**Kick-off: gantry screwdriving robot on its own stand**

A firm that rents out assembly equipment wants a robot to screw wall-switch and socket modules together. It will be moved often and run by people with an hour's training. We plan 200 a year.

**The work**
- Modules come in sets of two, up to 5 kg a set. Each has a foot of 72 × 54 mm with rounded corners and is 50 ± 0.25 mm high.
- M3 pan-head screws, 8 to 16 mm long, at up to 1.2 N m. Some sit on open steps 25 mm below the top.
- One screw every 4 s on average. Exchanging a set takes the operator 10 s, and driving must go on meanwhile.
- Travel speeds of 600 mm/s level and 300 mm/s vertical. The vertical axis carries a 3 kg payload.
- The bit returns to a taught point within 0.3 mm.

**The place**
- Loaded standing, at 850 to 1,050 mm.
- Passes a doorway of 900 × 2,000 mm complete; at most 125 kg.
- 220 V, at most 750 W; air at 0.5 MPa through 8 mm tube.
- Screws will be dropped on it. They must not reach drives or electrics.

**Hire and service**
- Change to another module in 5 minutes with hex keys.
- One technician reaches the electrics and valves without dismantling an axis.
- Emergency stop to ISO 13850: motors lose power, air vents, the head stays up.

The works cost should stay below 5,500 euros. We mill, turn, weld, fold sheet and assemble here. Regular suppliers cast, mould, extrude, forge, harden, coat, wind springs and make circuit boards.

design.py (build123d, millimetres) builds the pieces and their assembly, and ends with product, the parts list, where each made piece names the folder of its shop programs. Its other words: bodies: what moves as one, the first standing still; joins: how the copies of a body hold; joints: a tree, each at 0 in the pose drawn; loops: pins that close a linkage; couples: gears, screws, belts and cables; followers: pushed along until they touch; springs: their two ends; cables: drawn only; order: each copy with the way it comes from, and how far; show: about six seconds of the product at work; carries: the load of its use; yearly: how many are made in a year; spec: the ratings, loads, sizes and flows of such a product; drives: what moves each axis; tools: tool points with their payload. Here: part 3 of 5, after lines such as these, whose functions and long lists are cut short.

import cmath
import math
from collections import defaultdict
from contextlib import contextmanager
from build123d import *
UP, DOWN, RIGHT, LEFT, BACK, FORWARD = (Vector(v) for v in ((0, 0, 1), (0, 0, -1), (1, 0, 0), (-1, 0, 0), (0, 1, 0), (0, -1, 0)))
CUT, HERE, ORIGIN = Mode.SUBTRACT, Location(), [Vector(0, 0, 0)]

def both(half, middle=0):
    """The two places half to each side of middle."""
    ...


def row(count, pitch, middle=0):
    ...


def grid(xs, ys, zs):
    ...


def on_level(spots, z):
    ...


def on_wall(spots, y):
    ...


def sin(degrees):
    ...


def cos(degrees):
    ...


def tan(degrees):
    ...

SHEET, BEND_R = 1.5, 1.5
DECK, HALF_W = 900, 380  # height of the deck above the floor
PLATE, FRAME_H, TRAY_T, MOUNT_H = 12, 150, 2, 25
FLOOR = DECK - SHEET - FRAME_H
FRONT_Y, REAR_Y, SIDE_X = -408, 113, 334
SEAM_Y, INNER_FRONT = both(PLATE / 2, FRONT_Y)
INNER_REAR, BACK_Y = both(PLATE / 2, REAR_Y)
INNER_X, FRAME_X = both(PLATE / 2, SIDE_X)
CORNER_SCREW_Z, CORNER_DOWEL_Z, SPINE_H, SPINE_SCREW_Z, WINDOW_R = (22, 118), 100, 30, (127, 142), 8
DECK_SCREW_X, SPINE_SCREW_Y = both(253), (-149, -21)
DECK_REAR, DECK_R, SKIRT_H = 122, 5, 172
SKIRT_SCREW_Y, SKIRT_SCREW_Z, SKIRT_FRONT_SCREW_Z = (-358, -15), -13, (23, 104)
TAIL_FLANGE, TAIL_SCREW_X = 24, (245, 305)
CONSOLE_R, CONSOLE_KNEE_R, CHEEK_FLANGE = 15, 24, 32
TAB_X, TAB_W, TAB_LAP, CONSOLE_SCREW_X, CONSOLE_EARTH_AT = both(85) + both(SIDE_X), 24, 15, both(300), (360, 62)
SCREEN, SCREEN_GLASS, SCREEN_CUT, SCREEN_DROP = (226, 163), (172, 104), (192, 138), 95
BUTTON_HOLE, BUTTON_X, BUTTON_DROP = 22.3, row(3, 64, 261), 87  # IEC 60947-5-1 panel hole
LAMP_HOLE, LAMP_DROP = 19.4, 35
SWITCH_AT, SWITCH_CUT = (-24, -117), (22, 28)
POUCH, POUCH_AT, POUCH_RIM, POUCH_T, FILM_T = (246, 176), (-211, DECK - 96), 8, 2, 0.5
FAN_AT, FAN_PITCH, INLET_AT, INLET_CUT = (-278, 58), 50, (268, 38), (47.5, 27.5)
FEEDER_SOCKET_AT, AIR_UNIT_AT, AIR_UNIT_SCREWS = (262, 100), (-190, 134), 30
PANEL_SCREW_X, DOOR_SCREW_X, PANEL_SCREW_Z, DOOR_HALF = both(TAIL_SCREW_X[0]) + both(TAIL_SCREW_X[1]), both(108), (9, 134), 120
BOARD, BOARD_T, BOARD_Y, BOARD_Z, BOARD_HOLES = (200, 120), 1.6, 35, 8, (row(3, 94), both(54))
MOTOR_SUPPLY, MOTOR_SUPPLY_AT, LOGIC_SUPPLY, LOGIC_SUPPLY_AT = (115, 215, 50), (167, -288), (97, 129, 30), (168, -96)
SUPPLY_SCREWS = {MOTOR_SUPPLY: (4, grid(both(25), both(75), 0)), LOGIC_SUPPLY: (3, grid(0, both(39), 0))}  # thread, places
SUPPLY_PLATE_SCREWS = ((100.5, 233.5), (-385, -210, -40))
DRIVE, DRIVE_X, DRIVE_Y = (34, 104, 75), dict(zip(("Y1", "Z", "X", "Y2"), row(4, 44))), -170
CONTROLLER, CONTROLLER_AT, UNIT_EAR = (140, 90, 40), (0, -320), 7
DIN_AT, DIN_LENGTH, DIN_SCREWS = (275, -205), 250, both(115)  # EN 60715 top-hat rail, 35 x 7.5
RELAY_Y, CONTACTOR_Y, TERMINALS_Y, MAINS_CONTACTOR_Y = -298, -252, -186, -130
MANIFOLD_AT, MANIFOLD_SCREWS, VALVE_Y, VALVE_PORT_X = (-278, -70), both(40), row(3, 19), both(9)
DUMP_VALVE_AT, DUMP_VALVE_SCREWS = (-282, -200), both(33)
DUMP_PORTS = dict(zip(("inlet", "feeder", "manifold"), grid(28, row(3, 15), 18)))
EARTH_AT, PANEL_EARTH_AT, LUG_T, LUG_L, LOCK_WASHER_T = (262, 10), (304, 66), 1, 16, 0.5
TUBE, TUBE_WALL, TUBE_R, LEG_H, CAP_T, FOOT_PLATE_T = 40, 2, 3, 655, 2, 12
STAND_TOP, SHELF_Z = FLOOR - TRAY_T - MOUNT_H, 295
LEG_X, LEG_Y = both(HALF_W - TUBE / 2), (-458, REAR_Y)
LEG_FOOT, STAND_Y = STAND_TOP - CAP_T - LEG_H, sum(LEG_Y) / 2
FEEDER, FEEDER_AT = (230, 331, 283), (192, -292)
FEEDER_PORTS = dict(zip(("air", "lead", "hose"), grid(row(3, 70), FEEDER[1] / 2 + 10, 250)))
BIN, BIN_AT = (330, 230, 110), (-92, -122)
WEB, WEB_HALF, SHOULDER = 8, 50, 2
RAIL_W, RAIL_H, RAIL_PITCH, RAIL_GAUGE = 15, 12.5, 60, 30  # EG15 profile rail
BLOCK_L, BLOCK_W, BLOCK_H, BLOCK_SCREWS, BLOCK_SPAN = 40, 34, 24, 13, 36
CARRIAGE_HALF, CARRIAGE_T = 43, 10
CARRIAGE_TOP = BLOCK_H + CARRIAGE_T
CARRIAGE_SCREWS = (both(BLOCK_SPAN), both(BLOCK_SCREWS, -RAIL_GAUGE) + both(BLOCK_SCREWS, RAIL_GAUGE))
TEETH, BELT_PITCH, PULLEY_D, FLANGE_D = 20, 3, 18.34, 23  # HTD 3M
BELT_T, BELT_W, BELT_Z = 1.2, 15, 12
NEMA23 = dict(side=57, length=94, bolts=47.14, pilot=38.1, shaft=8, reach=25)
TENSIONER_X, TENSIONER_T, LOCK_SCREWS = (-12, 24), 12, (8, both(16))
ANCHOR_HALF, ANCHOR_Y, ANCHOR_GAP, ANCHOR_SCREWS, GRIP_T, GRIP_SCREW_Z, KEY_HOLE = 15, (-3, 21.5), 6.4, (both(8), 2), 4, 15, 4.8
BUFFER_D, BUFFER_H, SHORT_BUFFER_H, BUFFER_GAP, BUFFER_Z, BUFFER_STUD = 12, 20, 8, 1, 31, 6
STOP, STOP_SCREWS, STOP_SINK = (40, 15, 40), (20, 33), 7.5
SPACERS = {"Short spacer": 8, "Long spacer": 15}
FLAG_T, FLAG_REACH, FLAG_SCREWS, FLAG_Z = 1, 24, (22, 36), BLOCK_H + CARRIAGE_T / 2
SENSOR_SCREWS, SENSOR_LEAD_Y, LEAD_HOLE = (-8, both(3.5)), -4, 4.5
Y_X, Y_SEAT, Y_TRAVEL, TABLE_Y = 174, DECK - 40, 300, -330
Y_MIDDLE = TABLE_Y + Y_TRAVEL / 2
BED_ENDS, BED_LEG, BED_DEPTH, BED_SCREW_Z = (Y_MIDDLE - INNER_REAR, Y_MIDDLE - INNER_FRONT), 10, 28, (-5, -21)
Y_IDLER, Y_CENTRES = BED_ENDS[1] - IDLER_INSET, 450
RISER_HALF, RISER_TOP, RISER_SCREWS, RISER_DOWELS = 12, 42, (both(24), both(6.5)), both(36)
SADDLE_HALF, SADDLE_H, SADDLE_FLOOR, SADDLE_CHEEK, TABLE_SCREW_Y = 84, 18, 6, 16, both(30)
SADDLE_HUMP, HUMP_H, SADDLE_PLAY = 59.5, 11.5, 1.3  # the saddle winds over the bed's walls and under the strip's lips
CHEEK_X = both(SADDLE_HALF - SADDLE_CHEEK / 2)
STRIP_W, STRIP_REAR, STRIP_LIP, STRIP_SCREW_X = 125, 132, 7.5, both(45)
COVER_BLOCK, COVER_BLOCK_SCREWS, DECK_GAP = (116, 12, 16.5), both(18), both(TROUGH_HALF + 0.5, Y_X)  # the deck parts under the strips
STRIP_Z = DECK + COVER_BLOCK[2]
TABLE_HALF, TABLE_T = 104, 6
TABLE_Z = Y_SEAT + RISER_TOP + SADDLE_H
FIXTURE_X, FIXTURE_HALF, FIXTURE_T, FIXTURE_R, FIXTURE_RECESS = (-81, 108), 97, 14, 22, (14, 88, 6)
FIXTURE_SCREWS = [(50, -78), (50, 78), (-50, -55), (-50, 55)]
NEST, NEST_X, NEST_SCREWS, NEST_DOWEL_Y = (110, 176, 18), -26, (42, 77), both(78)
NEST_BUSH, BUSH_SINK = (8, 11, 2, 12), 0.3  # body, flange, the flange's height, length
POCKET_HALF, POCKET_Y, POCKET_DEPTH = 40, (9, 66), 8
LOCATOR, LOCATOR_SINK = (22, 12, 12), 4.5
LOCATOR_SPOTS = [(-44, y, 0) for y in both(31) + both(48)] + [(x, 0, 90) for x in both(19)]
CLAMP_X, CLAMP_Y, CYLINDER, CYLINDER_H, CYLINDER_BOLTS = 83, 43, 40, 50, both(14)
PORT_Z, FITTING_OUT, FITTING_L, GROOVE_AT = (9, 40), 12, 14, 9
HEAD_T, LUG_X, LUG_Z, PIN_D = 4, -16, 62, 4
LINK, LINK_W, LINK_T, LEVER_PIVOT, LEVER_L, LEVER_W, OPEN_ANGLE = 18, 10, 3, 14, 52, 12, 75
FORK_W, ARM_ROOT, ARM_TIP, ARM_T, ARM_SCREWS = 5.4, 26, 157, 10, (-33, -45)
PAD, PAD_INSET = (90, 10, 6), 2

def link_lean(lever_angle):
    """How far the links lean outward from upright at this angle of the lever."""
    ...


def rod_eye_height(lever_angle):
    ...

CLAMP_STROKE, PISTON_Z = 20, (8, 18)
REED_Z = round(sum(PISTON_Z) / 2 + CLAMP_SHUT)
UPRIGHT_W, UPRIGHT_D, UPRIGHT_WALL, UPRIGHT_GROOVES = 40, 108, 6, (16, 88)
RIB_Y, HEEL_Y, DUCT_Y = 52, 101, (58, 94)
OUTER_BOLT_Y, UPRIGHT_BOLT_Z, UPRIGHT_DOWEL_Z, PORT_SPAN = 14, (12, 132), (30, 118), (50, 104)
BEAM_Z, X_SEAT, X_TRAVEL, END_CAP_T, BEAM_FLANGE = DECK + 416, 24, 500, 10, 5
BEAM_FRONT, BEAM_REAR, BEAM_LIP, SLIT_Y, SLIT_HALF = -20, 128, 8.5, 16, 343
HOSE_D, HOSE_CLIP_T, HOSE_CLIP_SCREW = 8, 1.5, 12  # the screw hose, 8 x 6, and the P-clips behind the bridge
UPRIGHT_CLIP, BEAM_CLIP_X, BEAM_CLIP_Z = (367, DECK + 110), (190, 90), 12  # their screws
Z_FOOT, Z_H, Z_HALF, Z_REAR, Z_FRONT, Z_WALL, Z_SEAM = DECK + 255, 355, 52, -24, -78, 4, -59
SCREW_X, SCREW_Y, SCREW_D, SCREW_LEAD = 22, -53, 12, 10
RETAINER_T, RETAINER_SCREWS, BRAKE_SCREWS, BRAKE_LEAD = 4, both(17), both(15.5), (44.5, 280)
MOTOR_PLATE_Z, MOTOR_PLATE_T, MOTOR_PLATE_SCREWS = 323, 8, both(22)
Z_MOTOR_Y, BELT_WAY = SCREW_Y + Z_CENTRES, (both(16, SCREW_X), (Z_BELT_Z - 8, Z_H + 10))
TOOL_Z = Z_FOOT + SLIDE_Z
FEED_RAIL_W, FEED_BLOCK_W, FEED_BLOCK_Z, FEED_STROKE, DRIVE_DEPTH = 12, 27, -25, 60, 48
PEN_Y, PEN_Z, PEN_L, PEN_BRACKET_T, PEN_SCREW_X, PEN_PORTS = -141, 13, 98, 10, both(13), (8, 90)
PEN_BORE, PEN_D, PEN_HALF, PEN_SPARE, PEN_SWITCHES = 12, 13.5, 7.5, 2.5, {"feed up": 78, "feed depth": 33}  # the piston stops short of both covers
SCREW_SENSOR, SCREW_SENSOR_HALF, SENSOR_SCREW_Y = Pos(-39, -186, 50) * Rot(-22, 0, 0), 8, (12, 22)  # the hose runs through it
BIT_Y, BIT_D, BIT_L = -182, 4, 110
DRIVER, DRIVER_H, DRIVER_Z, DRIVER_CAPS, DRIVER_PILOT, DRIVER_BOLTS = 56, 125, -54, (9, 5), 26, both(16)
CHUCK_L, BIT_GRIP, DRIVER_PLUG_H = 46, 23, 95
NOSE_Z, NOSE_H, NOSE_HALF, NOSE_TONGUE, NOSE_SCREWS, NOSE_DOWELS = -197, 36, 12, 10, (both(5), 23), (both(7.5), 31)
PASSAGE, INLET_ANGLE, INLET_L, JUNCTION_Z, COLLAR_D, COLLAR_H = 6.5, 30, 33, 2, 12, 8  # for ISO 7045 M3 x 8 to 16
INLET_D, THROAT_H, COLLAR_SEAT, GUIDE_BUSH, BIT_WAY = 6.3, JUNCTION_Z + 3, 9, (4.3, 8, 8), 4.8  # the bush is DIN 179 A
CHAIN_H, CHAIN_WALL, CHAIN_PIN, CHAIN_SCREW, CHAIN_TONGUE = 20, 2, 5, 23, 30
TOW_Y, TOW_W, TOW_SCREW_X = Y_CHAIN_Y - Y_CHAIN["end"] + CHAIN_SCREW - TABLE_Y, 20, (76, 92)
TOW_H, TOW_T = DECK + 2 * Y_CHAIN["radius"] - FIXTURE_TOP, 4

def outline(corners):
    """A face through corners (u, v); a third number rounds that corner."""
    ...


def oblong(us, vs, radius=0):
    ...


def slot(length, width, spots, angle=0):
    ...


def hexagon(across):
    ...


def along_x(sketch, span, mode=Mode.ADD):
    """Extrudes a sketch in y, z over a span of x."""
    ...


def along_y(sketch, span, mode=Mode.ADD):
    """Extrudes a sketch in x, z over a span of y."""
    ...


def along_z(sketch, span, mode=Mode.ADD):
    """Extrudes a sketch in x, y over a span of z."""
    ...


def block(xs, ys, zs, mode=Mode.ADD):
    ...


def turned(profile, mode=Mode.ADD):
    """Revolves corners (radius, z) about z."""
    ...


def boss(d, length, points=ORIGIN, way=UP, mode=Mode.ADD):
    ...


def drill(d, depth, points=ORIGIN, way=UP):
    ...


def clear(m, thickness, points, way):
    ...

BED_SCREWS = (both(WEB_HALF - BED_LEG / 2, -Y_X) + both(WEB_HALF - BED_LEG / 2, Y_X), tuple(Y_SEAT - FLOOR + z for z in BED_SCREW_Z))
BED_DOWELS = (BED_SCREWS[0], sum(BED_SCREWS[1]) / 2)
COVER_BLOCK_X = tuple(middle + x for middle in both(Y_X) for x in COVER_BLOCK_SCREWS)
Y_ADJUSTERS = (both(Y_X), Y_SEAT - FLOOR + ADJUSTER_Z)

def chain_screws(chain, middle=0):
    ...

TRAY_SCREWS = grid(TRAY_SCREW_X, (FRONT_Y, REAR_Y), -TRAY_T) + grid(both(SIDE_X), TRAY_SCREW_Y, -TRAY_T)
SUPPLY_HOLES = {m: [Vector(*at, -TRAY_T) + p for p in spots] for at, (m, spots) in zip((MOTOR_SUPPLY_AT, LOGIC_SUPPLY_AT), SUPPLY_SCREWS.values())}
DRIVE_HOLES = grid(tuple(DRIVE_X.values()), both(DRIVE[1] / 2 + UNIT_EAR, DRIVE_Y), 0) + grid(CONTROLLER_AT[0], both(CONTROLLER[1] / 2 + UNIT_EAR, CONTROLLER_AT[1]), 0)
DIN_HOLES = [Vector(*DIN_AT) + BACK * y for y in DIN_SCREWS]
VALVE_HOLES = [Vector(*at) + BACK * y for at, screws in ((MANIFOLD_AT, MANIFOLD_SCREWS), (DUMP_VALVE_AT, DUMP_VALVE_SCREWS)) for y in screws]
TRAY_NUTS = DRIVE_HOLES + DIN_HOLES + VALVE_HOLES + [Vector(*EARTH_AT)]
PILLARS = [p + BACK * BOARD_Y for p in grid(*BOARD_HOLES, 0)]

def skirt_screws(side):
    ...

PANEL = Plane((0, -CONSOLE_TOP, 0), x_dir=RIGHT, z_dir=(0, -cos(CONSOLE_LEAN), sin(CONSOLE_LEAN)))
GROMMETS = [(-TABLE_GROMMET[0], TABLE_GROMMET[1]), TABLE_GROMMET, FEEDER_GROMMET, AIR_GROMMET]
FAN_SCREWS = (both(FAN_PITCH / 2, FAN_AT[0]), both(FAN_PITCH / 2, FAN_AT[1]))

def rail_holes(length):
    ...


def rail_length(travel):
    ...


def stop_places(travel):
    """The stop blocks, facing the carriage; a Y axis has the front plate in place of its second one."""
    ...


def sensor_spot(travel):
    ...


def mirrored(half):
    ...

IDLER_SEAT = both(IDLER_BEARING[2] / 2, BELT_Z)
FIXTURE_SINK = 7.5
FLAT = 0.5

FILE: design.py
def make_brake():
    with BuildPart() as piece:
        along_z(oblong(both(19), both(19), 3), (0, 3))
        boss(34, 26)
        drill(9, 26)
        drill(26.2, 10.2, grid(0, 0, 4.9))
        clear(3, 3, grid(BRAKE_SCREWS, BRAKE_SCREWS, 0)[1:3], UP)
    return piece.part


# ================================================================ Bought: drag chains
def chain_eyes(chain, end):
    """The outer side plates, with their eyes at the origin; they run to x = end."""
    half = chain["width"] / 2
    for side in both(1):
        boss(CHAIN_H, CHAIN_WALL, grid(0, side * half, 0), FORWARD * side)
        block((0, end), (side * half, side * (half - CHAIN_WALL)), both(CHAIN_H / 2))
    drill(CHAIN_PIN + 0.2, 2 * half - 1.2, grid(0, half - 0.6, 0), FORWARD)


def chain_tongues(chain, start, pin):
    """The inner side plates, from x = start to their pins at x = pin."""
    outer = chain["width"] / 2 - CHAIN_WALL - 0.2
    edge = [(pin, -7), (pin - 7, -CHAIN_H / 2), (start, -CHAIN_H / 2)]
    for side in both(1):
        along_y(outline(edge + [(x, -z) for x, z in edge[::-1]]), (side * outer, side * (outer - CHAIN_WALL)))
        boss(14, CHAIN_WALL, grid(pin, side * outer, 0), FORWARD * side)
        boss(CHAIN_PIN, CHAIN_WALL - 0.6, grid(pin, side * outer, 0), BACK * side)


def make_chain_link(chain):
    pitch, half = chain["pitch"], chain["width"] / 2
    start, end = 7.3, pitch - CHAIN_H / 2 - 0.2
    with BuildPart() as piece:
        chain_eyes(chain, end)
        for side in both(1):
            block((start, end), (side * half, side * (half - 2 * CHAIN_WALL)), both(CHAIN_H / 2))
            block((start, pitch - 7.5), both(half - 2 * CHAIN_WALL), (side * CHAIN_H / 2, side * (CHAIN_H / 2 - CHAIN_WALL)))
            block((end, pitch), (side * half, side * (half - CHAIN_WALL)), both(CHAIN_H), CUT)
        if chain["closed"]:  # lids; those inside the bend leave room to fold
            for side, gap in ((-1, 0.3), (1, 0.2 + CHAIN_H / 2 * tan(chain["bend"] / 2))):
                block((gap, pitch - gap), both(half - 2 * CHAIN_WALL), (side * CHAIN_H / 2, side * (CHAIN_H / 2 - CHAIN_WALL)))
            for side in both(1):
                block((end, pitch - 6), (side * half, side * (half - CHAIN_WALL)), both(CHAIN_H / 2))
                drill(CHAIN_H + 0.3, CHAIN_WALL, grid(pitch, side * half, 0), FORWARD * side)
        chain_tongues(chain, start, pitch)
    return piece.part


def make_chain_fixed_end(chain):
    with BuildPart() as piece:
        block((-CHAIN_TONGUE, -12), both(chain["width"] / 2 - 2 * CHAIN_WALL), (-CHAIN_H / 2, CHAIN_WALL - CHAIN_H / 2))
        chain_tongues(chain, -CHAIN_TONGUE, 0)
        clear(3, CHAIN_WALL, grid(-CHAIN_SCREW, chain_screws(chain), -CHAIN_H / 2), UP)
    return piece.part


def make_chain_moving_end(chain):
    with BuildPart() as piece:
        block((10, CHAIN_TONGUE), both(chain["width"] / 2), (CHAIN_H / 2 - CHAIN_WALL, CHAIN_H / 2))
        chain_eyes(chain, CHAIN_TONGUE)
        clear(3, CHAIN_WALL, grid(CHAIN_SCREW, chain_screws(chain), CHAIN_H / 2), DOWN)
    return piece.part


# ================================================================ Bought: pneumatics and the driver
def make_clamp_cylinder():
    half = CYLINDER / 2
    with BuildPart() as piece:
        with BuildSketch():
            RectangleRounded(CYLINDER, CYLINDER, 4)
            with PolarLocations(half, 4):
                with Locations(*grid(0, both(GROOVE_AT), 0)):
                    Rectangle(8, 4, mode=CUT)  # grooves for reed switches
        extrude(amount=CYLINDER_H)
        drill(25, PISTON_Z[1] - PISTON_Z[0] + CLAMP_STROKE, grid(0, 0, PISTON_Z[0]))
        drill(10.1, 12, grid(0, 0, CYLINDER_H), DOWN)
        clear(4, CYLINDER_H, grid(CYLINDER_BOLTS, CYLINDER_BOLTS, 0), UP)
        drill(5, 5, grid(half, 0, PORT_Z), LEFT)  # M5 ports
    return piece.part


def make_clamp_rod():
    eye = rod_eye_height(OPEN_ANGLE)
    with BuildPart() as piece:
        boss(24.9, PISTON_Z[1] - PISTON_Z[0], grid(0, 0, PISTON_Z[0]))
        boss(10, eye - 15.5, grid(0, 0, PISTON_Z[0]))
        along_y(slot(18, 8.4, [(0, eye - 4.8)], 90), both(2.6))
        drill(PIN_D + 0.05, 6, grid(0, 3, eye), FORWARD)
    return piece.part


def make_fitting(tee):
    """A banjo speed controller for one or two 4 mm tubes; its M5 stem points to -z and its sockets lie along x."""
    with BuildPart() as piece:
        boss(5, 4, way=DOWN)
        along_z(hexagon(8), (0, 4))
        boss(8, FITTING_OUT + 2, grid(0, 0, 4))
        along_z(hexagon(6), (FITTING_OUT + 6, FITTING_OUT + 8))  # the needle's lock nut
        boss(3, 4, grid(0, 0, FITTING_OUT + 8))
        boss(6.5, 4, grid(0, 0, FITTING_OUT + 10))
        boss(9, FITTING_L * (1 + tee), grid(FITTING_L, 0, FITTING_OUT), LEFT)
        for way in (RIGHT, LEFT)[:1 + tee]:
            drill(4, 3, grid(way.X * FITTING_L, 0, FITTING_OUT), -way)
    return piece.part


def make_reed_switch():
    with BuildPart() as piece:
        block((-4, 0.5), both(2), both(11))
    return piece.part


def make_pen_cylinder():
    with BuildPart() as piece:
        boss(PEN_D, PEN_L)
        for z in PEN_PORTS:
            along_z(oblong(both(PEN_HALF), both(PEN_HALF), 3), both(8, z))
        boss(10, 8, way=DOWN)
        drill(PEN_BORE, FEED_STROKE + 2 * PEN_SPARE + 6, grid(0, 0, 16 - PEN_SPARE))
        drill(5.1, 24, grid(0, 0, -8))
        drill(5, 4.5, grid(-PEN_HALF, 0, PEN_PORTS), RIGHT)
    return piece.part


PEN_ROD_END = DRIVER_Z - PEN_Z - 9


def make_pen_rod():
    with BuildPart() as piece:
        boss(PEN_BORE - 0.1, 6, grid(0, 0, 16 + FEED_STROKE))
        boss(5, 16 + FEED_STROKE - PEN_ROD_END, grid(0, 0, PEN_ROD_END))
    return piece.part


FEED_SWITCH_LEAD, BAND_SCREW, BAND_EAR = Vector(0, PEN_D / 2 + 4, 11), Vector(-11, -4, 0), 3.5


def make_feed_switch():
    """The reed lies in the middle of its case, which stands on the band and so can reach over a cover's flat."""
    with BuildPart() as piece:
        boss(PEN_D + 2, 6, grid(0, 0, -3))
        block((BAND_SCREW.X - 3, 0), both(BAND_SCREW.Y), both(3))
        block(both(3), (0, FEED_SWITCH_LEAD.Y), both(3))
        block(both(3), both(3, FEED_SWITCH_LEAD.Y), both(FEED_SWITCH_LEAD.Z))
        drill(PEN_D + 0.02, 30, grid(0, 0, -15))
        block((BAND_SCREW.X - 3, 0), both(BAND_SCREW.Y + BAND_EAR), both(3), CUT)  # the band's slit
        drill(3, -2 * BAND_SCREW.Y, [BAND_SCREW], BACK)
        clear(3, BAND_EAR, [BAND_SCREW], BACK)
    return piece.part


def make_screw_sensor():
    half = SCREW_SENSOR_HALF
    with BuildPart() as piece:
        along_z(oblong(both(half), (-half, SENSOR_SCREW_Y[1] + 5), 4), both(half))
        drill(HOSE_D, 2 * half, grid(0, 0, -half))
        drill(3, half, grid(-half, SENSOR_SCREW_Y, 0), RIGHT)
    return piece.part


def make_hose_collar():
    """A push-in cartridge: its grab ring bites the hose, and lets go when the top ring is pressed."""
    bore, body = HOSE_D / 2, COLLAR_D / 2
    with BuildPart() as piece:
        turned([(bore, -COLLAR_SEAT), (body - 0.4, -COLLAR_SEAT), (body, 1 - COLLAR_SEAT), (body, 0), (body + 0.7, 0), (body + 0.7, COLLAR_H - 3.5),
                (bore + 1, COLLAR_H - 3.5), (bore + 1, COLLAR_H - 1.5), (body, COLLAR_H - 1.5), (body, COLLAR_H), (bore, COLLAR_H)])
    return piece.part


def make_driver_motor():
    square = oblong(both(DRIVER / 2), both(DRIVER / 2), 7)
    with BuildPart() as piece:
        along_z(square, (0, DRIVER_CAPS[0]))
        boss(42, DRIVER_H)
        along_z(square, (DRIVER_H - DRIVER_CAPS[1], DRIVER_H))
        boss(DRIVER_PILOT, 10, way=DOWN)
        drill(12.1, 22, grid(0, 0, -10))
        drill(24.2, 20.2, grid(0, 0, 11.9))
        drill(4, 10, grid(DRIVER_BOLTS, DRIVER_BOLTS, 0))
        drill(16, 7, grid(0, 0, DRIVER_H), DOWN)
    return piece.part


def make_driver_sleeve():
    with BuildPart() as piece:
        with BuildSketch(Plane.XY.offset(DRIVER_CAPS[0])):
            RectangleRounded(DRIVER, DRIVER, 7)
            RectangleRounded(DRIVER - 5, DRIVER - 5, 4.5, mode=CUT)
            with PolarLocations(DRIVER / 2, 4):
                with Locations(*grid(0, both(18), 0)):
                    Circle(0.6, mode=CUT)
        extrude(amount=DRIVER_H - sum(DRIVER_CAPS))
    return piece.part


BIT_GROOVE = 11


def make_driver_spindle():
    with BuildPart() as piece:
        turned([(0, 32), (12, 32), (12, 12), (6, 12), (6, -12.5), (11, -12.5), (11, -26), (8.5, -28), (8.5, -36), (7, -37), (4.5, -CHUCK_L), (0, -CHUCK_L)])
        drill(BIT_D, BIT_GRIP, grid(0, 0, -CHUCK_L))
        block((1, 2.5), both(2.5), (BIT_GRIP - CHUCK_L - 6, BIT_GRIP - CHUCK_L))  # drives the bit's flat
        with Locations(*grid(0, both(2.85), BIT_GRIP - CHUCK_L - BIT_GROOVE)):
            Sphere(1.25)  # the chuck's sprung balls
    return piece.part


def make_bit():
    with BuildPart() as piece:
        groove = [(BIT_D / 2, 1.2 - BIT_GROOVE), (1.55, 0.5 - BIT_GROOVE), (1.55, -0.5 - BIT_GROOVE), (BIT_D / 2, -1.2 - BIT_GROOVE)]
        turned([(0, 0), (BIT_D / 2, 0), *groove, (BIT_D / 2, 3.5 - BIT_L), (0.4, -BIT_L), (0, -BIT_L)])
        block((1, 2), both(2), (-6, 0), CUT)
        with Locations((0, 0, -BIT_L)):
            with PolarLocations(2, 4):
                Box(2, 2, 7, rotation=(0, 0, 45), mode=CUT)
    return piece.part


def make_driver_plug():
    with BuildPart() as piece:
        turned([(0, -6), (8, -6), (8, 0), (10, 0), (10, 8), (11.5, 8), (11.5, 19), (8.5, 21), (8, DRIVER_PLUG_H - 8), (5, DRIVER_PLUG_H), (0, DRIVER_PLUG_H)])
    return piece.part


VALVE_TOP, MANIFOLD_INLET = 44, Vector(14, 46, 11)
AIR_OUTLET, AIR_UNIT_L, DUMP_VALVE_H = Vector(30, 24, -50), 120, 62


def make_valve_manifold():
    with BuildPart() as piece:
        block(both(25), both(46), (0, 4))
        block(both(25), both(32), (0, 16))
        for y in VALVE_Y:
            block((-42, 25), both(9, y), (16, 36))
        boss(10, VALVE_TOP - 36, grid(VALVE_PORT_X, VALVE_Y, 36))
        boss(13, 14, [MANIFOLD_INLET], FORWARD)
        boss(10, 22, grid(both(14), -32, 10), FORWARD)  # silencers
        clear(4, 4, grid(0, MANIFOLD_SCREWS, 0), UP)
    return piece.part


def make_dump_valve():
    with BuildPart() as piece:
        block(both(18), both(39), (0, 4))
        block(both(18), both(25), (0, 32))
        along_z(oblong(both(14), both(20), 3), (32, DUMP_VALVE_H))  # coil and pressure switch
        boss(13, 10, DUMP_PORTS.values(), LEFT)
        boss(14, 20, grid(-18, 0, 18), LEFT)  # silencer
        clear(4, 4, grid(0, DUMP_VALVE_SCREWS, 0), UP)
    return piece.part


def make_air_unit():  # slide valve, filter-regulator and gauge
    with BuildPart() as piece:
        block(both(22), (0, 2), (-60, 7))
        block(both(20), (2, 44), (-65, -35))
        boss(20, 26, grid(0, 24, -35))
        boss(32, 62, grid(0, 24, -65), DOWN)
        boss(9, 74, grid(0, 24, -65), DOWN)
        boss(28, 14, grid(0, 44, -50), BACK)
        boss(14, AIR_UNIT_L, [AIR_OUTLET], LEFT)
        boss(26, 32, grid(-66, 24, -50), RIGHT)
        clear(4, 2, grid(both(AIR_UNIT_SCREWS / 2), 0, 0), BACK)
    return piece.part


def make_feeder():
    width, depth, height = FEEDER
    with BuildPart() as piece:
        along_x(outline([(-depth / 2, 15), (depth / 2, 15), (depth / 2, height, 4), (-70, height, 4), (-depth / 2, 180, 4)]), both(width / 2))
        boss(26, 15, grid(both(width / 2 - 25), both(depth / 2 - 30), 0))
        along_z(oblong(both(55), (-40, 130), 8), (height - 3, height), CUT)
        boss(16, 10, FEEDER_PORTS.values(), FORWARD)
    return piece.part


def make_bin():
    length, width, height = BIN
    with BuildPart() as piece:
        along_z(oblong(both(length / 2 - 14), both(width / 2 - 14), 10), (0, height))
        along_z(oblong(both(length / 2), both(width / 2), 12), (height - 14, height))
        for x in row(4, 76):
            block(both(1.5, x), both(width / 2 - 6), (0, height - 14))
        along_z(oblong(both(length / 2 - 16.5), both(width / 2 - 16.5), 8), (2.5, height), CUT)
    return piece.part


# ================================================================ Bought: electrics
SCREEN_DEPTH, BUTTON_DEPTH, LAMP_DEPTH = 28, 40, 20

CLIP_X, CLIP_Y, CLIP_Z, CLIP_SCREW = SCREEN_CUT[0] / 2 - 0.5, both(40), (-18, -10), Vector(5.5, 0, -18)


def glass_block(margin, zs, mode=Mode.ADD):
    block(both(SCREEN_GLASS[0] / 2 + margin), both(SCREEN_GLASS[1] / 2 + margin), zs, mode)


def make_touch_panel():
    with BuildPart() as piece:
        along_z(oblong(both(SCREEN[0] / 2), both(SCREEN[1] / 2), 4), (0, 5))
        chamfer(piece.edges().group_by(Axis.Z)[-1], 1.2)
        along_z(oblong(both(CLIP_X), both(SCREEN_CUT[1] / 2 - 0.5), 2), (-SCREEN_DEPTH, 0))
        for pocket in grid(both(CLIP_X), CLIP_Y, 0):  # for the clips' hooks
            block(both(4, pocket.X), both(4, pocket.Y), CLIP_Z, CUT)
        glass_block(0, (4, 5), CUT)
        glass_block(4, (1.5, 4), CUT)
    return piece.part


def make_touch_glass():
    with BuildPart() as piece:
        glass_block(3, (2.5, 4))
    return piece.part


def make_glass_gasket():
    squeeze = 0.45
    with BuildPart() as piece:
        glass_block(4, (1.5, 2.5 + squeeze))
        glass_block(0, (1.5, 4), CUT)
    return piece.part


def make_panel_clip():
    with BuildPart() as piece:
        block((0, 10), both(6), CLIP_Z)
        block((-4, 0), both(4), CLIP_Z)
        drill(4, CLIP_Z[1] - CLIP_Z[0], [CLIP_SCREW])
    return piece.part


def make_button_body():
    with BuildPart() as piece:
        turned([(0, -BUTTON_DEPTH), (10.5, -BUTTON_DEPTH), (10.5, -14), (11, -14), (11, 0), (15.5, 0), (15.5, 8), (14, 11), (12, 11), (12, 4), (0, 4)])
    return piece.part


def make_button_cap():
    with BuildPart() as piece:
        turned([(0, 4), (11.8, 4), (11.8, 11.5, 1.5), (0, 11.5)])
    return piece.part


def make_selector_knob():
    with BuildPart() as piece:
        turned([(0, 4), (11.8, 4), (11.8, 11.2), (15, 11.2), (15, 15, 2), (0, 15)])
        along_z(oblong(both(3.5), both(13), 2), (15, 21))
    return piece.part


def make_mushroom():
    with BuildPart() as piece:
        turned([(0, 4), (11.8, 4), (11.8, 16), (21, 16), (21, 26, 3), (14, 29), (12, 28.2), (0, 29)])
    return piece.part


def make_lamp():
    with BuildPart() as piece:
        turned([(0, -LAMP_DEPTH), (9.5, -LAMP_DEPTH), (9.5, 0), (12, 0), (12, 2), (10, 2.5), (9, 6, 3), (0, 6.5)])
    return piece.part


def snap_in(cut, depth):
    """A bezel and a body for a panel cut-out, with a barb on two sides."""
    along_z(oblong(both(cut[0] / 2 + 2), both(cut[1] / 2 + 2), 1.5), (0, 2))
    block(both(cut[0] / 2 - 0.2), both(cut[1] / 2 - 0.2), (-depth, 0))
    barb = [(cut[1] / 2 - 0.2, -SHEET - 5), (cut[1] / 2 + 0.7, -SHEET)]
    along_x(outline(barb + mirrored(barb)), both(5))


def make_mains_switch():
    with BuildPart() as piece:
        snap_in(SWITCH_CUT, 22)
        along_x(outline([(-11, 2), (11, 2), (11, 6), (0, 3.5), (-11, 3)]), both(8))
    return piece.part


def make_mains_inlet():  # IEC 60320 C14
    with BuildPart() as piece:
        snap_in(INLET_CUT, 40)
        block(both(12.2), both(8.2), (-15, 2), CUT)
    return piece.part


def make_mains_plug():  # IEC 60320 C13
    with BuildPart() as piece:
        block(both(12.2), both(8.22), (-15, 2))
        along_z(oblong(both(14), both(10), 4), (2, 32))
        boss(12, 50)
    return piece.part


def make_feeder_socket():
    with BuildPart() as piece:
        turned([(0, -14), (8, -14), (8, 0), (9.5, 0), (9.5, 14), (7, 16), (7, 34), (0, 34)])
    return piece.part


def make_fan():
    with BuildPart() as piece:
        along_z(oblong(both(30), both(30), 4), (0, 15))
        drill(57, 15)
        boss(26, 13, grid(0, 0, 2))
        with Locations((0, 0, 8)):
            with PolarLocations(20.5, 7):
                Box(17.5, 11, 1, rotation=(40, 0, 0))
        drill(4, 15, grid(both(FAN_PITCH / 2), both(FAN_PITCH / 2), 0))
    return piece.part


SUPPLY_STRIP = 18


def make_supply(size):
    (width, length, height), (m, spots) = size, SUPPLY_SCREWS[size]
    with BuildPart() as piece:
        block(both(width / 2), both(length / 2), (0, height))
        block(both(width / 2 - 2), (length / 2 - 16, length / 2), (SUPPLY_STRIP, height), CUT)  # terminal strip under its cover
        along_z(slot(width - 30, 3, [(0, y) for y in row(8, 9, -10)]), (height - 1, height), CUT)
        drill(m, 6, spots)
    return piece.part


PLUG_H = 8
UNIT_PLUGS = dict(zip(("supply", "motor", "encoder", "signal"), row(4, 22)))


def make_drive_unit(size):
    width, length, height = size
    with BuildPart() as piece:
        block(both(width / 2), both(length / 2), (0, height))
        block(both(width / 2), both(length / 2 + 2 * UNIT_EAR), (0, 3))
        for y in UNIT_PLUGS.values():
            block(both(5), both(9, y), (height, height + PLUG_H))
        for z in row(5, height / 6, height / 2):  # cooling ribs
            block((-width / 2, 5 - width / 2), both(length / 2), both(height / 24, z), CUT)
        clear(4, 3, grid(0, both(length / 2 + UNIT_EAR), 0), UP)
    return piece.part


def make_din_rail():
    side = [(13.5, 0), (13.5, 6.5), (17.5, 6.5), (17.5, 7.5), (12.5, 7.5), (12.5, 1)]
    with BuildPart() as piece:
        along_y(outline(side + mirrored(side)), both(DIN_LENGTH / 2))
        clear(4, 1, grid(0, DIN_SCREWS, 0), UP)
    return piece.part


RELAY, CONTACTOR, TERMINALS = (90, 22.5, 100), (58, 45, 58), (44, 62, 46)


def make_rail_unit(size):
    length, width, height = size
    side = [(17.5, 7.5), (17.5, 6.5), (16.9, 6.5), (18, 4), (length / 2, 4), (length / 2, height - 12), (length / 2 - 6, height)]
    with BuildPart() as piece:
        along_y(outline(side + mirrored(side)), both(width / 2))
    return piece.part


def make_earth_lug():
    with BuildPart() as piece:
        along_z(slot(20, 8, [(0, 6)], 90), (0, LUG_T))
        block(both(2.5), (8, LUG_L), (LUG_T, 5))
        drill(4.3, LUG_T)
    return piece.part


# ================================================================ Where each copy goes, in the order of assembly
PLACES, BODIES, STEPS = defaultdict(list), defaultdict(list, frame=[]), [[]]
JOINS, JOINTS, LOOPS, COUPLES, DRIVES, FASTENERS = [], [], [], [], [], {}
STANDARDS = {"Cap": "ISO4762", "Button": "ISO7380", "Sunk": "ISO10642", "Set": "ISO4026"}


def facing(point, way, x_way=None):
    return Plane(point, x_dir=x_way, z_dir=way).location


def join(these, those, how):
    JOINS.extend([a, b, how] for a, b in zip(these, those * len(these)))


class Station:
    """One frame of reference, and the body that pieces fitted there belong to."""

    def __init__(self, frame=HERE, body="frame"):
        self.frame, self.body = frame, body

    def at(self, point):
        return (self.frame * Pos(point)).position

    def way(self, way):
        return [round(v, 6) for v in self.at(way) - self.frame.position]

    def lay(self, piece, *places):
        first = len(PLACES[piece])
        PLACES[piece] += [self.frame * (p if isinstance(p, Location) else Pos(p)) for p in places or [HERE]]
        copies = [f"{piece}-{k + 1}" for k in range(first, len(PLACES[piece]))]
        BODIES[self.body] += copies
        return copies

    def put(self, copies, come=UP, travel=60):
        """The way in is one direction, or a list of straight moves from the place outward."""
        STEPS[-1].append({"put": copies, **({"path": [self.way(move) for move in come]} if isinstance(come, list) else {"from": self.way(come), "travel": travel})})
        return copies

    def fit(self, piece, *places, come=UP, travel=60):
        return self.put(self.lay(piece, *places), come, travel)

    def wind(self, piece, place, how="wound"):  # belts are slipped over slack pulleys, and chain links snap into each other
        STEPS[-1].append({"put": self.lay(piece, place), "in_place": how})
        return STEPS[-1][-1]["put"]

    def screws(self, kind, m, length, points, way, sink=0, travel=None):
        """Cap, set and countersunk screws in metal, and all screws that travel, go in with medium-strength thread lock."""
        piece = f"{kind} screw M{m}x{length}"
        FASTENERS[piece] = {"bought": f"{STANDARDS[kind]} M{m}x{length}", "finish": "stainless steel" if kind in ("Button", "Sunk") else "blackened steel"}
        return self.fit(piece, *[facing(p + way * sink, -way) for p in points], come=-way, travel=travel or length + max(sink, 0) + 4)

    def sunk_caps(self, m, length, points, way):
        return self.screws("Cap", m, length, points, way, m + 0.5)

    def dowels(self, d, length, points, way, depth, into):
        piece = f"Dowel {d}x{length}"
        FASTENERS[piece] = {"bought": f"ISO2338 {d}x{length}"}
        pins = self.fit(piece, *[facing(p + way * depth, -way) for p in points], come=-way, travel=depth + 4)
        join(pins, into, "press")
        return pins

    def earthed_screws(self, length, points, way):
        """A painted panel's M4 screws; under the last, a toothed washer cuts through the coat."""
        self.fit("Toothed washer", facing(points[-1], -way), come=-way, travel=10)
        self.screws("Button", 4, length, points[:-1] + [points[-1] - way * LOCK_WASHER_T], way)

    def buffer(self, point, way, spacer=None):
        if spacer:
            self.fit(spacer, facing(point, way), come=way, travel=10)
        self.fit("Buffer", facing(Vector(point) + way * SPACERS.get(spacer, 0), way), come=way, travel=10)

    def clinch_nuts(self, points, way, into, m=4):
        join(self.fit(f"Clinch nut M{m}", *[facing(p, way) for p in points], come=way, travel=10), into, "press")

    @contextmanager
    def bench(self, name, come=UP, travel=100):
        """What is fitted inside is built aside first, and then comes in as one."""
        STEPS.append([])
        yield
        steps = STEPS.pop()
        STEPS[-1].append({"group": name, "steps": steps})
        self.put(["@" + name], come, travel)

    def joint(self, name, kind, on, point, axis, **more):
        JOINTS.append({"name": name, "type": kind, "on": on, "moves": self.body, "at": self.at(point), "axis": self.way(axis), **more})


FLOOR_LEVEL, BASE, TOP = Station(), Station(Pos(0, 0, FLOOR)), Station(Pos(0, 0, DECK))
BEAM = Station(facing((0, X_SEAT, BEAM_Z), FORWARD, RIGHT))
BEDS = {name: Station(facing((x, Y_MIDDLE, Y_SEAT), UP, FORWARD)) for name, x in zip(("Y1", "Y2"), both(Y_X))}
CONSOLE = Station(Pos(0, SEAM_Y, DECK))
KEYS = Station(CONSOLE.frame * PANEL.location)
HEAD, TOOL, FEED = Station(Pos(0, 0, Z_FOOT), "X carriage"), Station(Pos(0, 0, TOOL_Z), "Z slide"), Station(Pos(0, 0, TOOL_Z), "driver")
NOSE = Station(TOOL.frame * Pos(0, BIT_Y, NOSE_Z), TOOL.body)
SHELF = Station(FEED.frame * Pos(0, BIT_Y, DRIVER_Z), FEED.body)
PASS_SENSOR = Station(TOOL.frame * SCREW_SENSOR, TOOL.body)
Z_MOTOR_FLANGE = Station(HEAD.frame * Pos(SCREW_X, Z_MOTOR_Y, MOTOR_PLATE_Z) * Rot(0, 0, 90), HEAD.body)
TABLES = (("Y1", "left", -1), ("Y2", "right", 1))
WALL_Y = BACK_Y + SHEET
TRAY_EARTH = Station(BASE.frame * Pos(EARTH_AT))
PANEL_EARTH = Station(BASE.frame * facing(on_wall([PANEL_EARTH_AT], BACK_Y)[0], FORWARD, LEFT))
CONSOLE_EARTH = Station(BASE.frame * facing(on_wall([CONSOLE_EARTH_AT], SEAM_Y - SHEET)[0], FORWARD, UP))
HOSE_CLIPS = [Station(facing(on_wall([UPRIGHT_CLIP], UPRIGHT_D)[0], BACK, LEFT)), *[Station(facing(p, BACK, UP)) for p in grid(BEAM_CLIP_X, BEAM_REAR, BEAM_Z + BEAM_CLIP_Z)]]


def fit_stand(here=FLOOR_LEVEL):
    legs = here.fit("Leg", *grid(LEG_X, LEG_Y, LEG_FOOT))
    join(here.fit("Leg cap", *grid(LEG_X, LEG_Y, STAND_TOP - CAP_T)), legs, "weld")  # MIG, as all seams of the stand
    join(here.fit("Foot plate", *grid(LEG_X, LEG_Y, LEG_FOOT - FOOT_PLATE_T), come=DOWN, travel=20), legs, "weld")

    def rails(z):
        across, along = here.fit("Cross rail", *grid(0, LEG_Y, z)), here.fit("Side rail", *grid(LEG_X, STAND_Y, z))
        join(legs, across, "weld")
        join(legs[::2] + legs[1::2], along, "weld")
        return across + along

    lower = SHELF_Z - SHEET - TUBE / 2
    bearers = rails(lower)
    join(bearers[2:], here.fit("Cross rail", (0, STAND_Y, lower)), "weld")
    join(bearers, here.fit("Shelf", (0, STAND_Y, SHELF_Z), travel=450), "weld")
    rails(STAND_TOP - TUBE / 2)
    for k, spot in enumerate(grid(LEG_X, LEG_Y, 0)):
        with here.bench(f"foot {k + 1}", DOWN):
            here.fit("Levelling foot", spot)
            here.fit("Foot nut", spot + UP * (LEG_FOOT - FOOT_PLATE_T - 10.8))


def fit_cross_plate(piece, y, inward, here=BASE):
    face = y + inward.Y * PLATE / 2
    plate = here.fit(piece, (0, y, 0))
    here.dowels(6, 20, grid(both(SIDE_X), face, CORNER_DOWEL_Z), -inward, PLATE, plate)
    here.dowels(4, 12, grid(BED_DOWELS[0], face, BED_DOWELS[1]), -inward, 7, plate)


def screw_cross_plate(face, inward, here=BASE):
    here.sunk_caps(6, 20, grid(both(SIDE_X), face, CORNER_SCREW_Z), inward)
    here.sunk_caps(5, 16, grid(0, face, SPINE_SCREW_Z) + grid(BED_SCREWS[0], face, BED_SCREWS[1]), inward)


def fit_frame(here=BASE):
    """Dowels at the corners, the beds' ends and the uprights set both Y axes square to X."""
    fit_cross_plate("Rear plate", REAR_Y, FORWARD)
    sides = here.fit("Side plate", *grid(both(SIDE_X), 0, 0), come=FORWARD)
    here.fit("Spine", (0, 0, FRAME_H), come=FORWARD)
    fit_y_units()
    screw_cross_plate(BACK_Y, FORWARD)
    with here.bench("front plate", FORWARD):
        fit_cross_plate("Front plate", FRONT_Y, BACK)
        for bed in BEDS.values():
            bed.buffer((BED_ENDS[1], RAIL_GAUGE, BUFFER_Z), LEFT, "Short spacer")
    screw_cross_plate(SEAM_Y, BACK)
    here.sunk_caps(5, 20, grid(Y_ADJUSTERS[0], SEAM_Y, Y_ADJUSTERS[1]), BACK)  # they tension the belts
    for piece, plate, out in zip(("Left upright", "Right upright"), sides, (LEFT, RIGHT)):
        here.dowels(6, 20, grid(out.X * FRAME_X, RIB_Y, UPRIGHT_DOWEL_Z), -out, PLATE, [plate])
        here.fit(piece, out * FRAME_X, come=out)
        here.screws("Button", 6, 50, grid(out.X * HALF_W, OUTER_BOLT_Y, UPRIGHT_BOLT_Z), -out)
        here.screws("Cap", 6, 25, grid(out.X * INNER_X, HEEL_Y, UPRIGHT_BOLT_Z), out)
    with here.bench("tray", DOWN, 140):
        tray = here.fit("Floor tray")
        here.clinch_nuts([p + DOWN * TRAY_T for p in TRAY_NUTS], DOWN, tray)
        here.clinch_nuts(grid(*SUPPLY_PLATE_SCREWS, 0), UP, tray)
        for out in (LEFT, RIGHT):
            here.clinch_nuts(grid(out.X * (HALF_W - SHEET - TRAY_T), SKIRT_SCREW_Y, SKIRT_SCREW_Z), -out, tray)
        join(here.fit("Board pillar", *[p + DOWN * TRAY_T for p in PILLARS], come=DOWN), tray, "press")  # self-clinching
        fit_electrics()
    here.screws("Button", 4, 12, TRAY_SCREWS, UP)


def fit_earth_lug(here, come=UP):
    here.fit("Toothed washer", come=come)
    here.fit("Earth lug", (0, 0, LOCK_WASHER_T), come=come)


def fit_electrics(here=BASE):
    under = Station(here.frame * Pos(0, 0, -TRAY_T))
    with under.bench("supply plate", DOWN):
        under.fit("Supply plate")
        under.fit("Motor supply", MOTOR_SUPPLY_AT)
        under.fit("Logic supply", Pos(LOGIC_SUPPLY_AT) * Rot(0, 0, 180))
        for m, holes in SUPPLY_HOLES.items():
            under.screws("Button", m, 6, holes, UP)
    under.screws("Button", 4, 8, grid(*SUPPLY_PLATE_SCREWS, -TRAY_T), UP)
    here.fit("Stepper drive", *grid(tuple(DRIVE_X.values()), DRIVE_Y, 0), travel=30)
    here.fit("Driver controller", CONTROLLER_AT)
    here.screws("Cap", 4, 8, DRIVE_HOLES, DOWN, -3, travel=100)
    rail = here.fit("Mounting rail", DIN_AT)
    here.screws("Button", 4, 6, DIN_HOLES, DOWN, -1)
    for piece, y in (("Safety relay", RELAY_Y), ("Contactor", CONTACTOR_Y), ("Terminal blocks", TERMINALS_Y), ("Contactor", MAINS_CONTACTOR_Y)):
        join(here.fit(piece, (DIN_AT[0], y)), rail, "snap")
    here.fit("Valve manifold", MANIFOLD_AT)
    here.fit("Dump valve", DUMP_VALVE_AT)
    here.screws("Cap", 4, 8, VALVE_HOLES, DOWN, -4)
    fit_earth_lug(TRAY_EARTH)
    TRAY_EARTH.screws("Button", 4, 6, grid(0, 0, LOCK_WASHER_T + LUG_T), DOWN)
    here.fit("Controller board", (0, BOARD_Y, BOARD_Z))
    here.screws("Button", 3, 8, PILLARS, DOWN, -BOARD_Z - BOARD_T, travel=100)


def fit_axis_motor(fixed, turning):
    """A stepper with its pulley, held by two set screws on the shaft's flats."""
    shaft, bolts = Station(fixed.frame, turning), both(NEMA23["bolts"] / 2)
    with fixed.bench(turning, DOWN):
        motor = fixed.put(fixed.lay("Axis motor") + shaft.lay("Axis motor rotor"))
        wheel = fit_pulley(shaft, "Axis pulley", WEB + BELT_Z, NEMA23["shaft"])
    fixed.screws("Cap", 4, 12, grid(bolts, bolts, -5), UP, travel=100)
    shaft.joint(turning, "hinge", fixed.body, (0, 0, 0), UP)
    return motor, wheel


def fit_pulley(shaft, piece, z, bore):
    wheel = shaft.fit(piece, (0, 0, z), travel=25)
    for way in (RIGHT, BACK):
        shaft.screws("Set", 4, 4, [way * (bore / 2 - FLAT + 4) + UP * z], -way)
    return wheel


def fit_bearings(fixed, turning, piece, heights, come=UP):
    """Outer and inner rings of bearings that go in one after the other."""
    rings = [turning.put(fixed.lay(piece + " outer ring", (0, 0, z)) + turning.lay(piece + " inner ring", (0, 0, z)), come, 50) for z in heights]
    return [pair[0] for pair in rings], [pair[1] for pair in rings]


def fit_belt_axis(name, here, profile, travel, idler, centres, stands_at):
    kind, forward = name[0], -1 if stands_at else 1
    moving = Station(here.frame * Pos(stands_at, 0), f"{name} carriage")
    here.fit(f"{kind} rail", *grid(0, both(RAIL_GAUGE), 0))
    here.sunk_caps(4, 16, grid(rail_holes(rail_length(travel)), both(RAIL_GAUGE), RAIL_H), DOWN)
    fit_sensor(Station(here.frame * Pos(sensor_spot(travel))), profile)
    stud, wheel = Station(here.frame * Pos(idler, 0)), Station(here.frame * Pos(idler, 0), f"{name} idler")
    with stud.bench(f"{name} tensioner", DOWN, 40):
        tensioner = stud.fit("Tensioner", (0, 0, -WEB))
        join(stud.fit("Idler stud"), tensioner, "press")
    stud.screws("Button", 5, 20, grid(*LOCK_SCREWS, 0), DOWN)
    for x in both(BLOCK_SPAN):
        moving.fit("Guide block", *grid(x, both(RAIL_GAUGE), 0), come=RIGHT, travel=travel / 2 - stands_at + 120)
    for stop in [Station(here.frame * place) for place in stop_places(travel)]:
        stop.fit("Stop block")
        stop.screws("Cap", 5, 40, grid(STOP_SCREWS, 0, STOP[2]), DOWN, STOP_SINK)
        stop.buffer((0, 0, BUFFER_Z), LEFT)
    roller = wheel.lay("Idler", UP * BELT_Z)
    stud.put(roller + wheel.lay("Idler bearing outer ring", UP * IDLER_SEAT[0]) + stud.lay("Idler bearing inner ring", UP * IDLER_SEAT[0]))
    stud.fit("Idler washer", (0, 0, IDLER_SEAT[1]))
    stud.screws("Button", 3, 6, grid(0, 0, IDLER_SEAT[1] + 0.5), DOWN)
    wheel.joint(wheel.body, "hinge", "frame", (0, 0, BELT_Z), UP)
    motor, pulley = fit_axis_motor(Station(here.frame * Pos(idler - centres, 0, -WEB)), f"{name} motor")
    belt = here.wind(f"{kind} belt", (idler - centres, 0, BELT_Z))[0]
    with moving.bench(f"{name} anchor"):
        anchor = moving.fit("Belt anchor")
        moving.fit("Pressure plate", (0, PULLEY_D / 2 + BELT_T, BELT_Z), come=DOWN)
    moving.screws("Set", 4, 8, grid(ANCHOR_SCREWS[0], PULLEY_D / 2 + BELT_T + GRIP_T + 7.2, GRIP_SCREW_Z), FORWARD, travel=45)  # through the holes in the wall
    with moving.bench(moving.body):
        carriage = moving.fit(f"{kind} carriage")
        fit_flag(Station(moving.frame * Pos(-CARRIAGE_HALF, -RAIL_GAUGE), moving.body))
    moving.sunk_caps(4, 10, grid(*CARRIAGE_SCREWS, CARRIAGE_TOP), DOWN)
    moving.sunk_caps(4, 16, grid(*ANCHOR_SCREWS, CARRIAGE_TOP), DOWN)
    moving.joint(name, "slide", "frame", (0, 0, BELT_Z), RIGHT * forward, range=both(travel / 2, stands_at))
    COUPLES.append({"follows": f"{name} motor", "drive": name, "ratio": -forward * 360 / (TEETH * BELT_PITCH), "between": pulley + anchor, "belt": belt})
    COUPLES.append({"follows": wheel.body, "drive": f"{name} motor", "between": roller + pulley, "belt": belt})
    DRIVES.append({"joint": name, "by": motor, "rated": 125, "peak": 200, "speed": 600})  # 1.2 and 2 N m on a radius of 9.55
    return carriage


def fit_sensor(here, profile):
    join(here.fit("Lead bush", (0, SENSOR_LEAD_Y, -WEB), come=DOWN, travel=WEB + 2), profile, "press")
    here.fit("Home sensor")
    here.screws("Button", 3, 10, grid(*SENSOR_SCREWS, 3), DOWN)


def fit_flag(here):
    here.fit("Home flag", come=LEFT, travel=20)
    here.screws("Button", 3, 6, grid(-FLAG_T, FLAG_SCREWS, FLAG_Z), RIGHT)


def fit_y_units():
    for name, bed in BEDS.items():
        with bed.bench(f"{name} unit", RIGHT):
            profile = bed.fit("Y bed")
            carriage = fit_belt_axis(name, bed, profile, Y_TRAVEL, Y_IDLER, Y_CENTRES, Y_TRAVEL / 2)
            Station(bed.frame * Pos(Y_TRAVEL / 2, 0), f"{name} carriage").dowels(4, 12, grid(RISER_DOWELS, 0, RISER_TOP), DOWN, 7, carriage)


BUTTONS = [(-BUTTON_X[2], "Selector", "Selector knob"), (-BUTTON_X[1], "Push button", "White cap"), (-BUTTON_X[0], "Push button", "Green cap"),
           (BUTTON_X[0], "Push button", "Green cap"), (BUTTON_X[1], "Push button", "Amber cap"), (BUTTON_X[2], "Emergency stop", "Mushroom head")]


def fit_console(here=CONSOLE):
    with here.bench("console", FORWARD):
        skin = here.fit("Console")
        cheeks = []
        for piece, out in (("Left cheek", LEFT), ("Right cheek", RIGHT)):
            with here.bench(piece.lower(), out):
                cheeks += here.fit(piece, out * HALF_W)
                if out is RIGHT:
                    join(CONSOLE_EARTH.fit("Earth stud", (0, 0, -SHEET), come=DOWN, travel=12), cheeks[-1:], "press")
        join(cheeks, skin, "weld")  # TIG, ground flush
        join(cheeks, here.fit("Console floor", (0, 0, -SKIRT_H), come=DOWN, travel=25), "weld")
        join(here.fit("Console tab", *grid(TAB_X, 0, -SHEET), come=BACK), skin, "weld")
        round_flange = [UP * 8, BACK * CHEEK_FLANGE, DOWN * 60]
        fit_earth_lug(CONSOLE_EARTH, round_flange)
        CONSOLE_EARTH.fit("Earth nut", (0, 0, LOCK_WASHER_T + LUG_T), come=round_flange)
        _, glass, gasket = KEYS.put([KEYS.lay(piece, (0, -SCREEN_DROP))[0] for piece in ("Touch panel", "Touch glass", "Glass gasket")])
        join([glass], [gasket], "glue")  # adhesive foam tape
        for clip in [Station(KEYS.frame * Pos(0, -SCREEN_DROP) * Rot(0, 0, turn) * Pos(CLIP_X, y)) for turn in (0, 180) for y in CLIP_Y]:
            clip.fit("Panel clip", come=RIGHT, travel=20)
            clip.screws("Cap", 4, 20, grid(CLIP_SCREW.X, 0, -SHEET - 20), UP)
        for x, piece, cap in BUTTONS:
            KEYS.put(KEYS.lay(piece, (x, -BUTTON_DROP)) + KEYS.lay(cap, (x, -BUTTON_DROP)))
        KEYS.fit("Button nut", *[(x, -BUTTON_DROP, -SHEET - 5) for x, _, _ in BUTTONS], come=DOWN, travel=45)
        KEYS.fit("Pilot lamp", *grid(both(BUTTON_X[2]), -LAMP_DROP, 0))
        KEYS.fit("Lamp nut", *grid(both(BUTTON_X[2]), -LAMP_DROP, -SHEET - 4), come=DOWN, travel=25)
        join(here.fit("Mains switch", facing((HALF_W, *SWITCH_AT), RIGHT, BACK), come=RIGHT), cheeks[1:], "snap")
    BASE.screws("Button", 4, 12, grid(CONSOLE_SCREW_X, FRONT_Y, -TRAY_T - SHEET), UP)  # four of the deck's screws hold the tabs


def fit_rear_wall(here=BASE):
    def outward(spot, y=WALL_Y):
        return facing(on_wall([spot], y)[0], BACK, RIGHT)

    with here.bench("rear wall", BACK):
        panel = here.fit("Rear panel", (0, BACK_Y))
        join(here.fit("Grommet", *[outward(spot, BACK_Y) for spot in GROMMETS], come=BACK), panel, "snap")
        inlet = here.fit("Mains inlet", outward(INLET_AT), come=BACK)
        join(inlet, panel, "snap")
        here.fit("Feeder socket", outward(FEEDER_SOCKET_AT), come=BACK)
        here.fit("Socket nut", outward(FEEDER_SOCKET_AT, BACK_Y - 3), come=FORWARD)
        here.fit("Fan", outward(FAN_AT, BACK_Y - 15), come=FORWARD)
        here.screws("Button", 4, 12, grid(FAN_SCREWS[0], WALL_Y, FAN_SCREWS[1]), FORWARD)
        PANEL_EARTH.screws("Button", 4, 10, grid(0, 0, -SHEET), UP)
        fit_earth_lug(PANEL_EARTH)
        PANEL_EARTH.fit("Earth nut", (0, 0, LOCK_WASHER_T + LUG_T))
    here.screws("Button", 4, 10, grid(PANEL_SCREW_X, WALL_Y, PANEL_SCREW_Z[0]), FORWARD)
    for _, hand, side in TABLES:
        TOP.fit(f"{hand.title()} deck tail", come=BACK, travel=140)
        here.earthed_screws(12, grid(tuple(side * x for x in TAIL_SCREW_X), DECK_REAR, PANEL_SCREW_Z[1]), FORWARD)
    here.fit("Rear door", (0, WALL_Y), come=BACK)
    here.screws("Button", 4, 12, grid(DOOR_SCREW_X, WALL_Y + SHEET, PANEL_SCREW_Z), FORWARD)
    here.fit("Air unit", *on_wall([AIR_UNIT_AT], WALL_Y), come=BACK)
    here.screws("Button", 4, 12, grid(both(AIR_UNIT_SCREWS / 2, AIR_UNIT_AT[0]), WALL_Y + 2, AIR_UNIT_AT[1]), FORWARD)
    join(here.fit("Mains plug", outward(INLET_AT), come=BACK), inlet, "press")  # a detachable cord, held by its contacts' springs


def fit_deck(here=TOP):
    here.fit("Middle deck", come=BACK, travel=560)
    here.earthed_screws(10, grid(TAB_X[:2], FRONT_Y, 0) + grid(0, SPINE_SCREW_Y, 0), DOWN)
    here.fit("Cover block", *grid(both(Y_X), (FRONT_Y, REAR_Y), -SHEET))
    here.sunk_caps(4, 20, grid(COVER_BLOCK_X, (FRONT_Y, REAR_Y), COVER_BLOCK[2] - SHEET), DOWN)


def fit_side_decks(here=TOP):
    for piece, out in (("Left deck", LEFT), ("Right deck", RIGHT)):
        here.fit(piece, come=out, travel=170)
        here.screws("Button", 4, 10, grid((out.X * DECK_SCREW_X[1], out.X * SIDE_X), FRONT_Y, 0), DOWN)
        BASE.earthed_screws(8, skirt_screws(out.X), -out)
    pouch = Station(facing((HALF_W, *POUCH_AT), RIGHT, BACK))
    window = pouch.fit("Document window")
    join(window, ["Right deck-1"], "glue")  # self-adhesive
    join(pouch.fit("Document frame", (0, 0, FILM_T)), window, "glue")


def fit_clamp(name, table, tee):
    """One cylinder with its links and lever; the lever belongs to the arm that the pair shares."""
    which = "rear" if tee else "front"
    rod, link, arm = (Station(table.frame, f"{name} {part}") for part in (f"{which} rod", f"{which} links", "arm"))
    eye, lug = Vector(0, 0, rod_eye_height(OPEN_ANGLE)), Vector(LUG_X, 0, LUG_Z)
    knee = eye + Vector(-cos(OPEN_ANGLE), 0, sin(OPEN_ANGLE)) * LEVER_PIVOT
    outside, rearward = LEVER_W / 2 + 0.1 + LINK_T, BACK * table.way(BACK)[1]
    with table.bench(f"{name} {which}"):
        cylinder = table.put(table.lay("Clamp cylinder") + rod.lay("Clamp rod"))
        join(table.fit("Reed switch", rearward * -GROOVE_AT + (CYLINDER / 2, 0, REED_Z)), cylinder[:1], "clamp")
        table.fit("Clamp head", (0, 0, CYLINDER_H))
        lever = arm.fit("Clamp lever", Pos(eye) * Rot(0, OPEN_ANGLE, 0))
        arm.dowels(PIN_D, LEVER_W, [eye + BACK * LEVER_W / 2], FORWARD, LEVER_W, lever)
        links = link.fit("Clamp link", *[Pos(lug + BACK * y) * Rot(0, link_lean(OPEN_ANGLE), 0) for y in both(outside - LINK_T / 2)])
        join(link.dowels(PIN_D, 18, [p + BACK * outside for p in (lug, knee)], FORWARD, outside + 9, links[:1]), links[1:], "press")
        table.fit("Air tee" if tee else "Air elbow", *[facing((CYLINDER / 2, 0, z), RIGHT, rearward) for z in PORT_Z], come=RIGHT)
    table.screws("Cap", 4, 65, grid(CYLINDER_BOLTS, CYLINDER_BOLTS, CYLINDER_H + HEAD_T), DOWN)
    rod.joint(f"{name} {which}", "slide", table.body, (0, 0, CYLINDER_H / 2), UP, range=[0, CLAMP_STROKE])
    link.joint(link.body, "hinge", table.body, lug, BACK)
    if tee:
        LOOPS.append({"between": [arm.body, link.body], "at": table.at(knee), "axis": BACK})
    else:
        arm.joint(arm.body, "hinge", link.body, knee, BACK)
    LOOPS.append({"between": [arm.body, rod.body], "at": table.at(eye), "axis": BACK})
    DRIVES.append({"joint": f"{name} {which}", "by": cylinder, "rated": 245, "peak": 295, "speed": 50})  # bore 25, closing, at 0.5 and 0.6 MPa
    return Station(table.frame * Pos(eye) * Rot(0, OPEN_ANGLE, 0), arm.body)

def fit_table(axis, hand, side):
    here = Station(Pos(side * Y_X, TABLE_Y, TABLE_Z), f"{axis} carriage")
    outward = Station(here.frame * Rot(0, 0, 90 - 90 * side), here.body)
    top = Station(outward.frame * Pos(0, 0, TABLE_T + FIXTURE_T), here.body)
    nest = Station(here.frame * Pos(side * NEST_X, 0, TABLE_T + FIXTURE_T), here.body)
    saddle = here.fit("Saddle", (0, 0, -SADDLE_H))
    here.screws("Sunk", 4, 20, grid(RISER_SCREWS[1], RISER_SCREWS[0], HUMP_H - SADDLE_H), DOWN)
    here.dowels(4, 12, grid(CHEEK_X, 0, 0), DOWN, 7, saddle)
    strip = Station(Pos(side * Y_X, 0, STRIP_Z))
    strip.fit("Cover strip")
    strip.screws("Button", 3, 8, grid(STRIP_SCREW_X, (FRONT_Y, REAR_Y), 0), DOWN)
    table = outward.fit("Table")
    here.screws("Sunk", 5, 16, grid(CHEEK_X, TABLE_SCREW_Y, TABLE_T), DOWN)
    outward.dowels(6, 28, grid(NEST_X, NEST_DOWEL_Y, TABLE_T), DOWN, TABLE_T, table)
    with outward.bench(f"{hand} fixture"):
        base = outward.fit(f"{hand.title()} fixture base", (0, 0, TABLE_T))
        join(outward.fit("Nest bush", *grid(both(NEST_SCREWS[0], NEST_X), both(NEST_SCREWS[1]), TABLE_T + BUSH_SINK), come=DOWN, travel=20), base, "press")
    top.screws("Cap", 5, 12, on_level(FIXTURE_SCREWS, 0), DOWN, FIXTURE_SINK)
    with nest.bench(f"{hand} nest"):
        nest.fit("Nest")
        nest.fit("Locator", *[Location((x, y, NEST[2] - POCKET_DEPTH), (0, 0, turn)) for x, y, turn in LOCATOR_SPOTS])
        nest.screws("Cap", 3, 12, [Vector(x, y, 0) for x, y, _ in LOCATOR_SPOTS], UP, LOCATOR_SINK)
    nest.sunk_caps(5, 25, grid(both(NEST_SCREWS[0]), both(NEST_SCREWS[1]), NEST[2]), DOWN)
    top.fit("Tow bracket", (0, side * TOW_Y))
    top.screws("Cap", 4, 16, grid(TOW_SCREW_X, side * TOW_Y, TOW_T), DOWN)
    levers = [fit_clamp(f"{hand} clamp", Station(top.frame * Pos(CLAMP_X, side * y), here.body), y > 0) for y in both(CLAMP_Y)]
    arm = Station(levers[0].frame * Pos(0, side * CLAMP_Y, -LEVER_W / 2), levers[0].body)
    with arm.bench(arm.body, DOWN, 30):
        fork = arm.fit(f"{hand.title()} clamp arm")
        join(arm.fit("Clamp pad", *grid(PAD_INSET - ARM_TIP, both(CLAMP_Y), -ARM_T), come=DOWN), fork, "glue")
    arm.sunk_caps(4, 16, grid(ARM_SCREWS, both(CLAMP_Y), LEVER_W), DOWN)
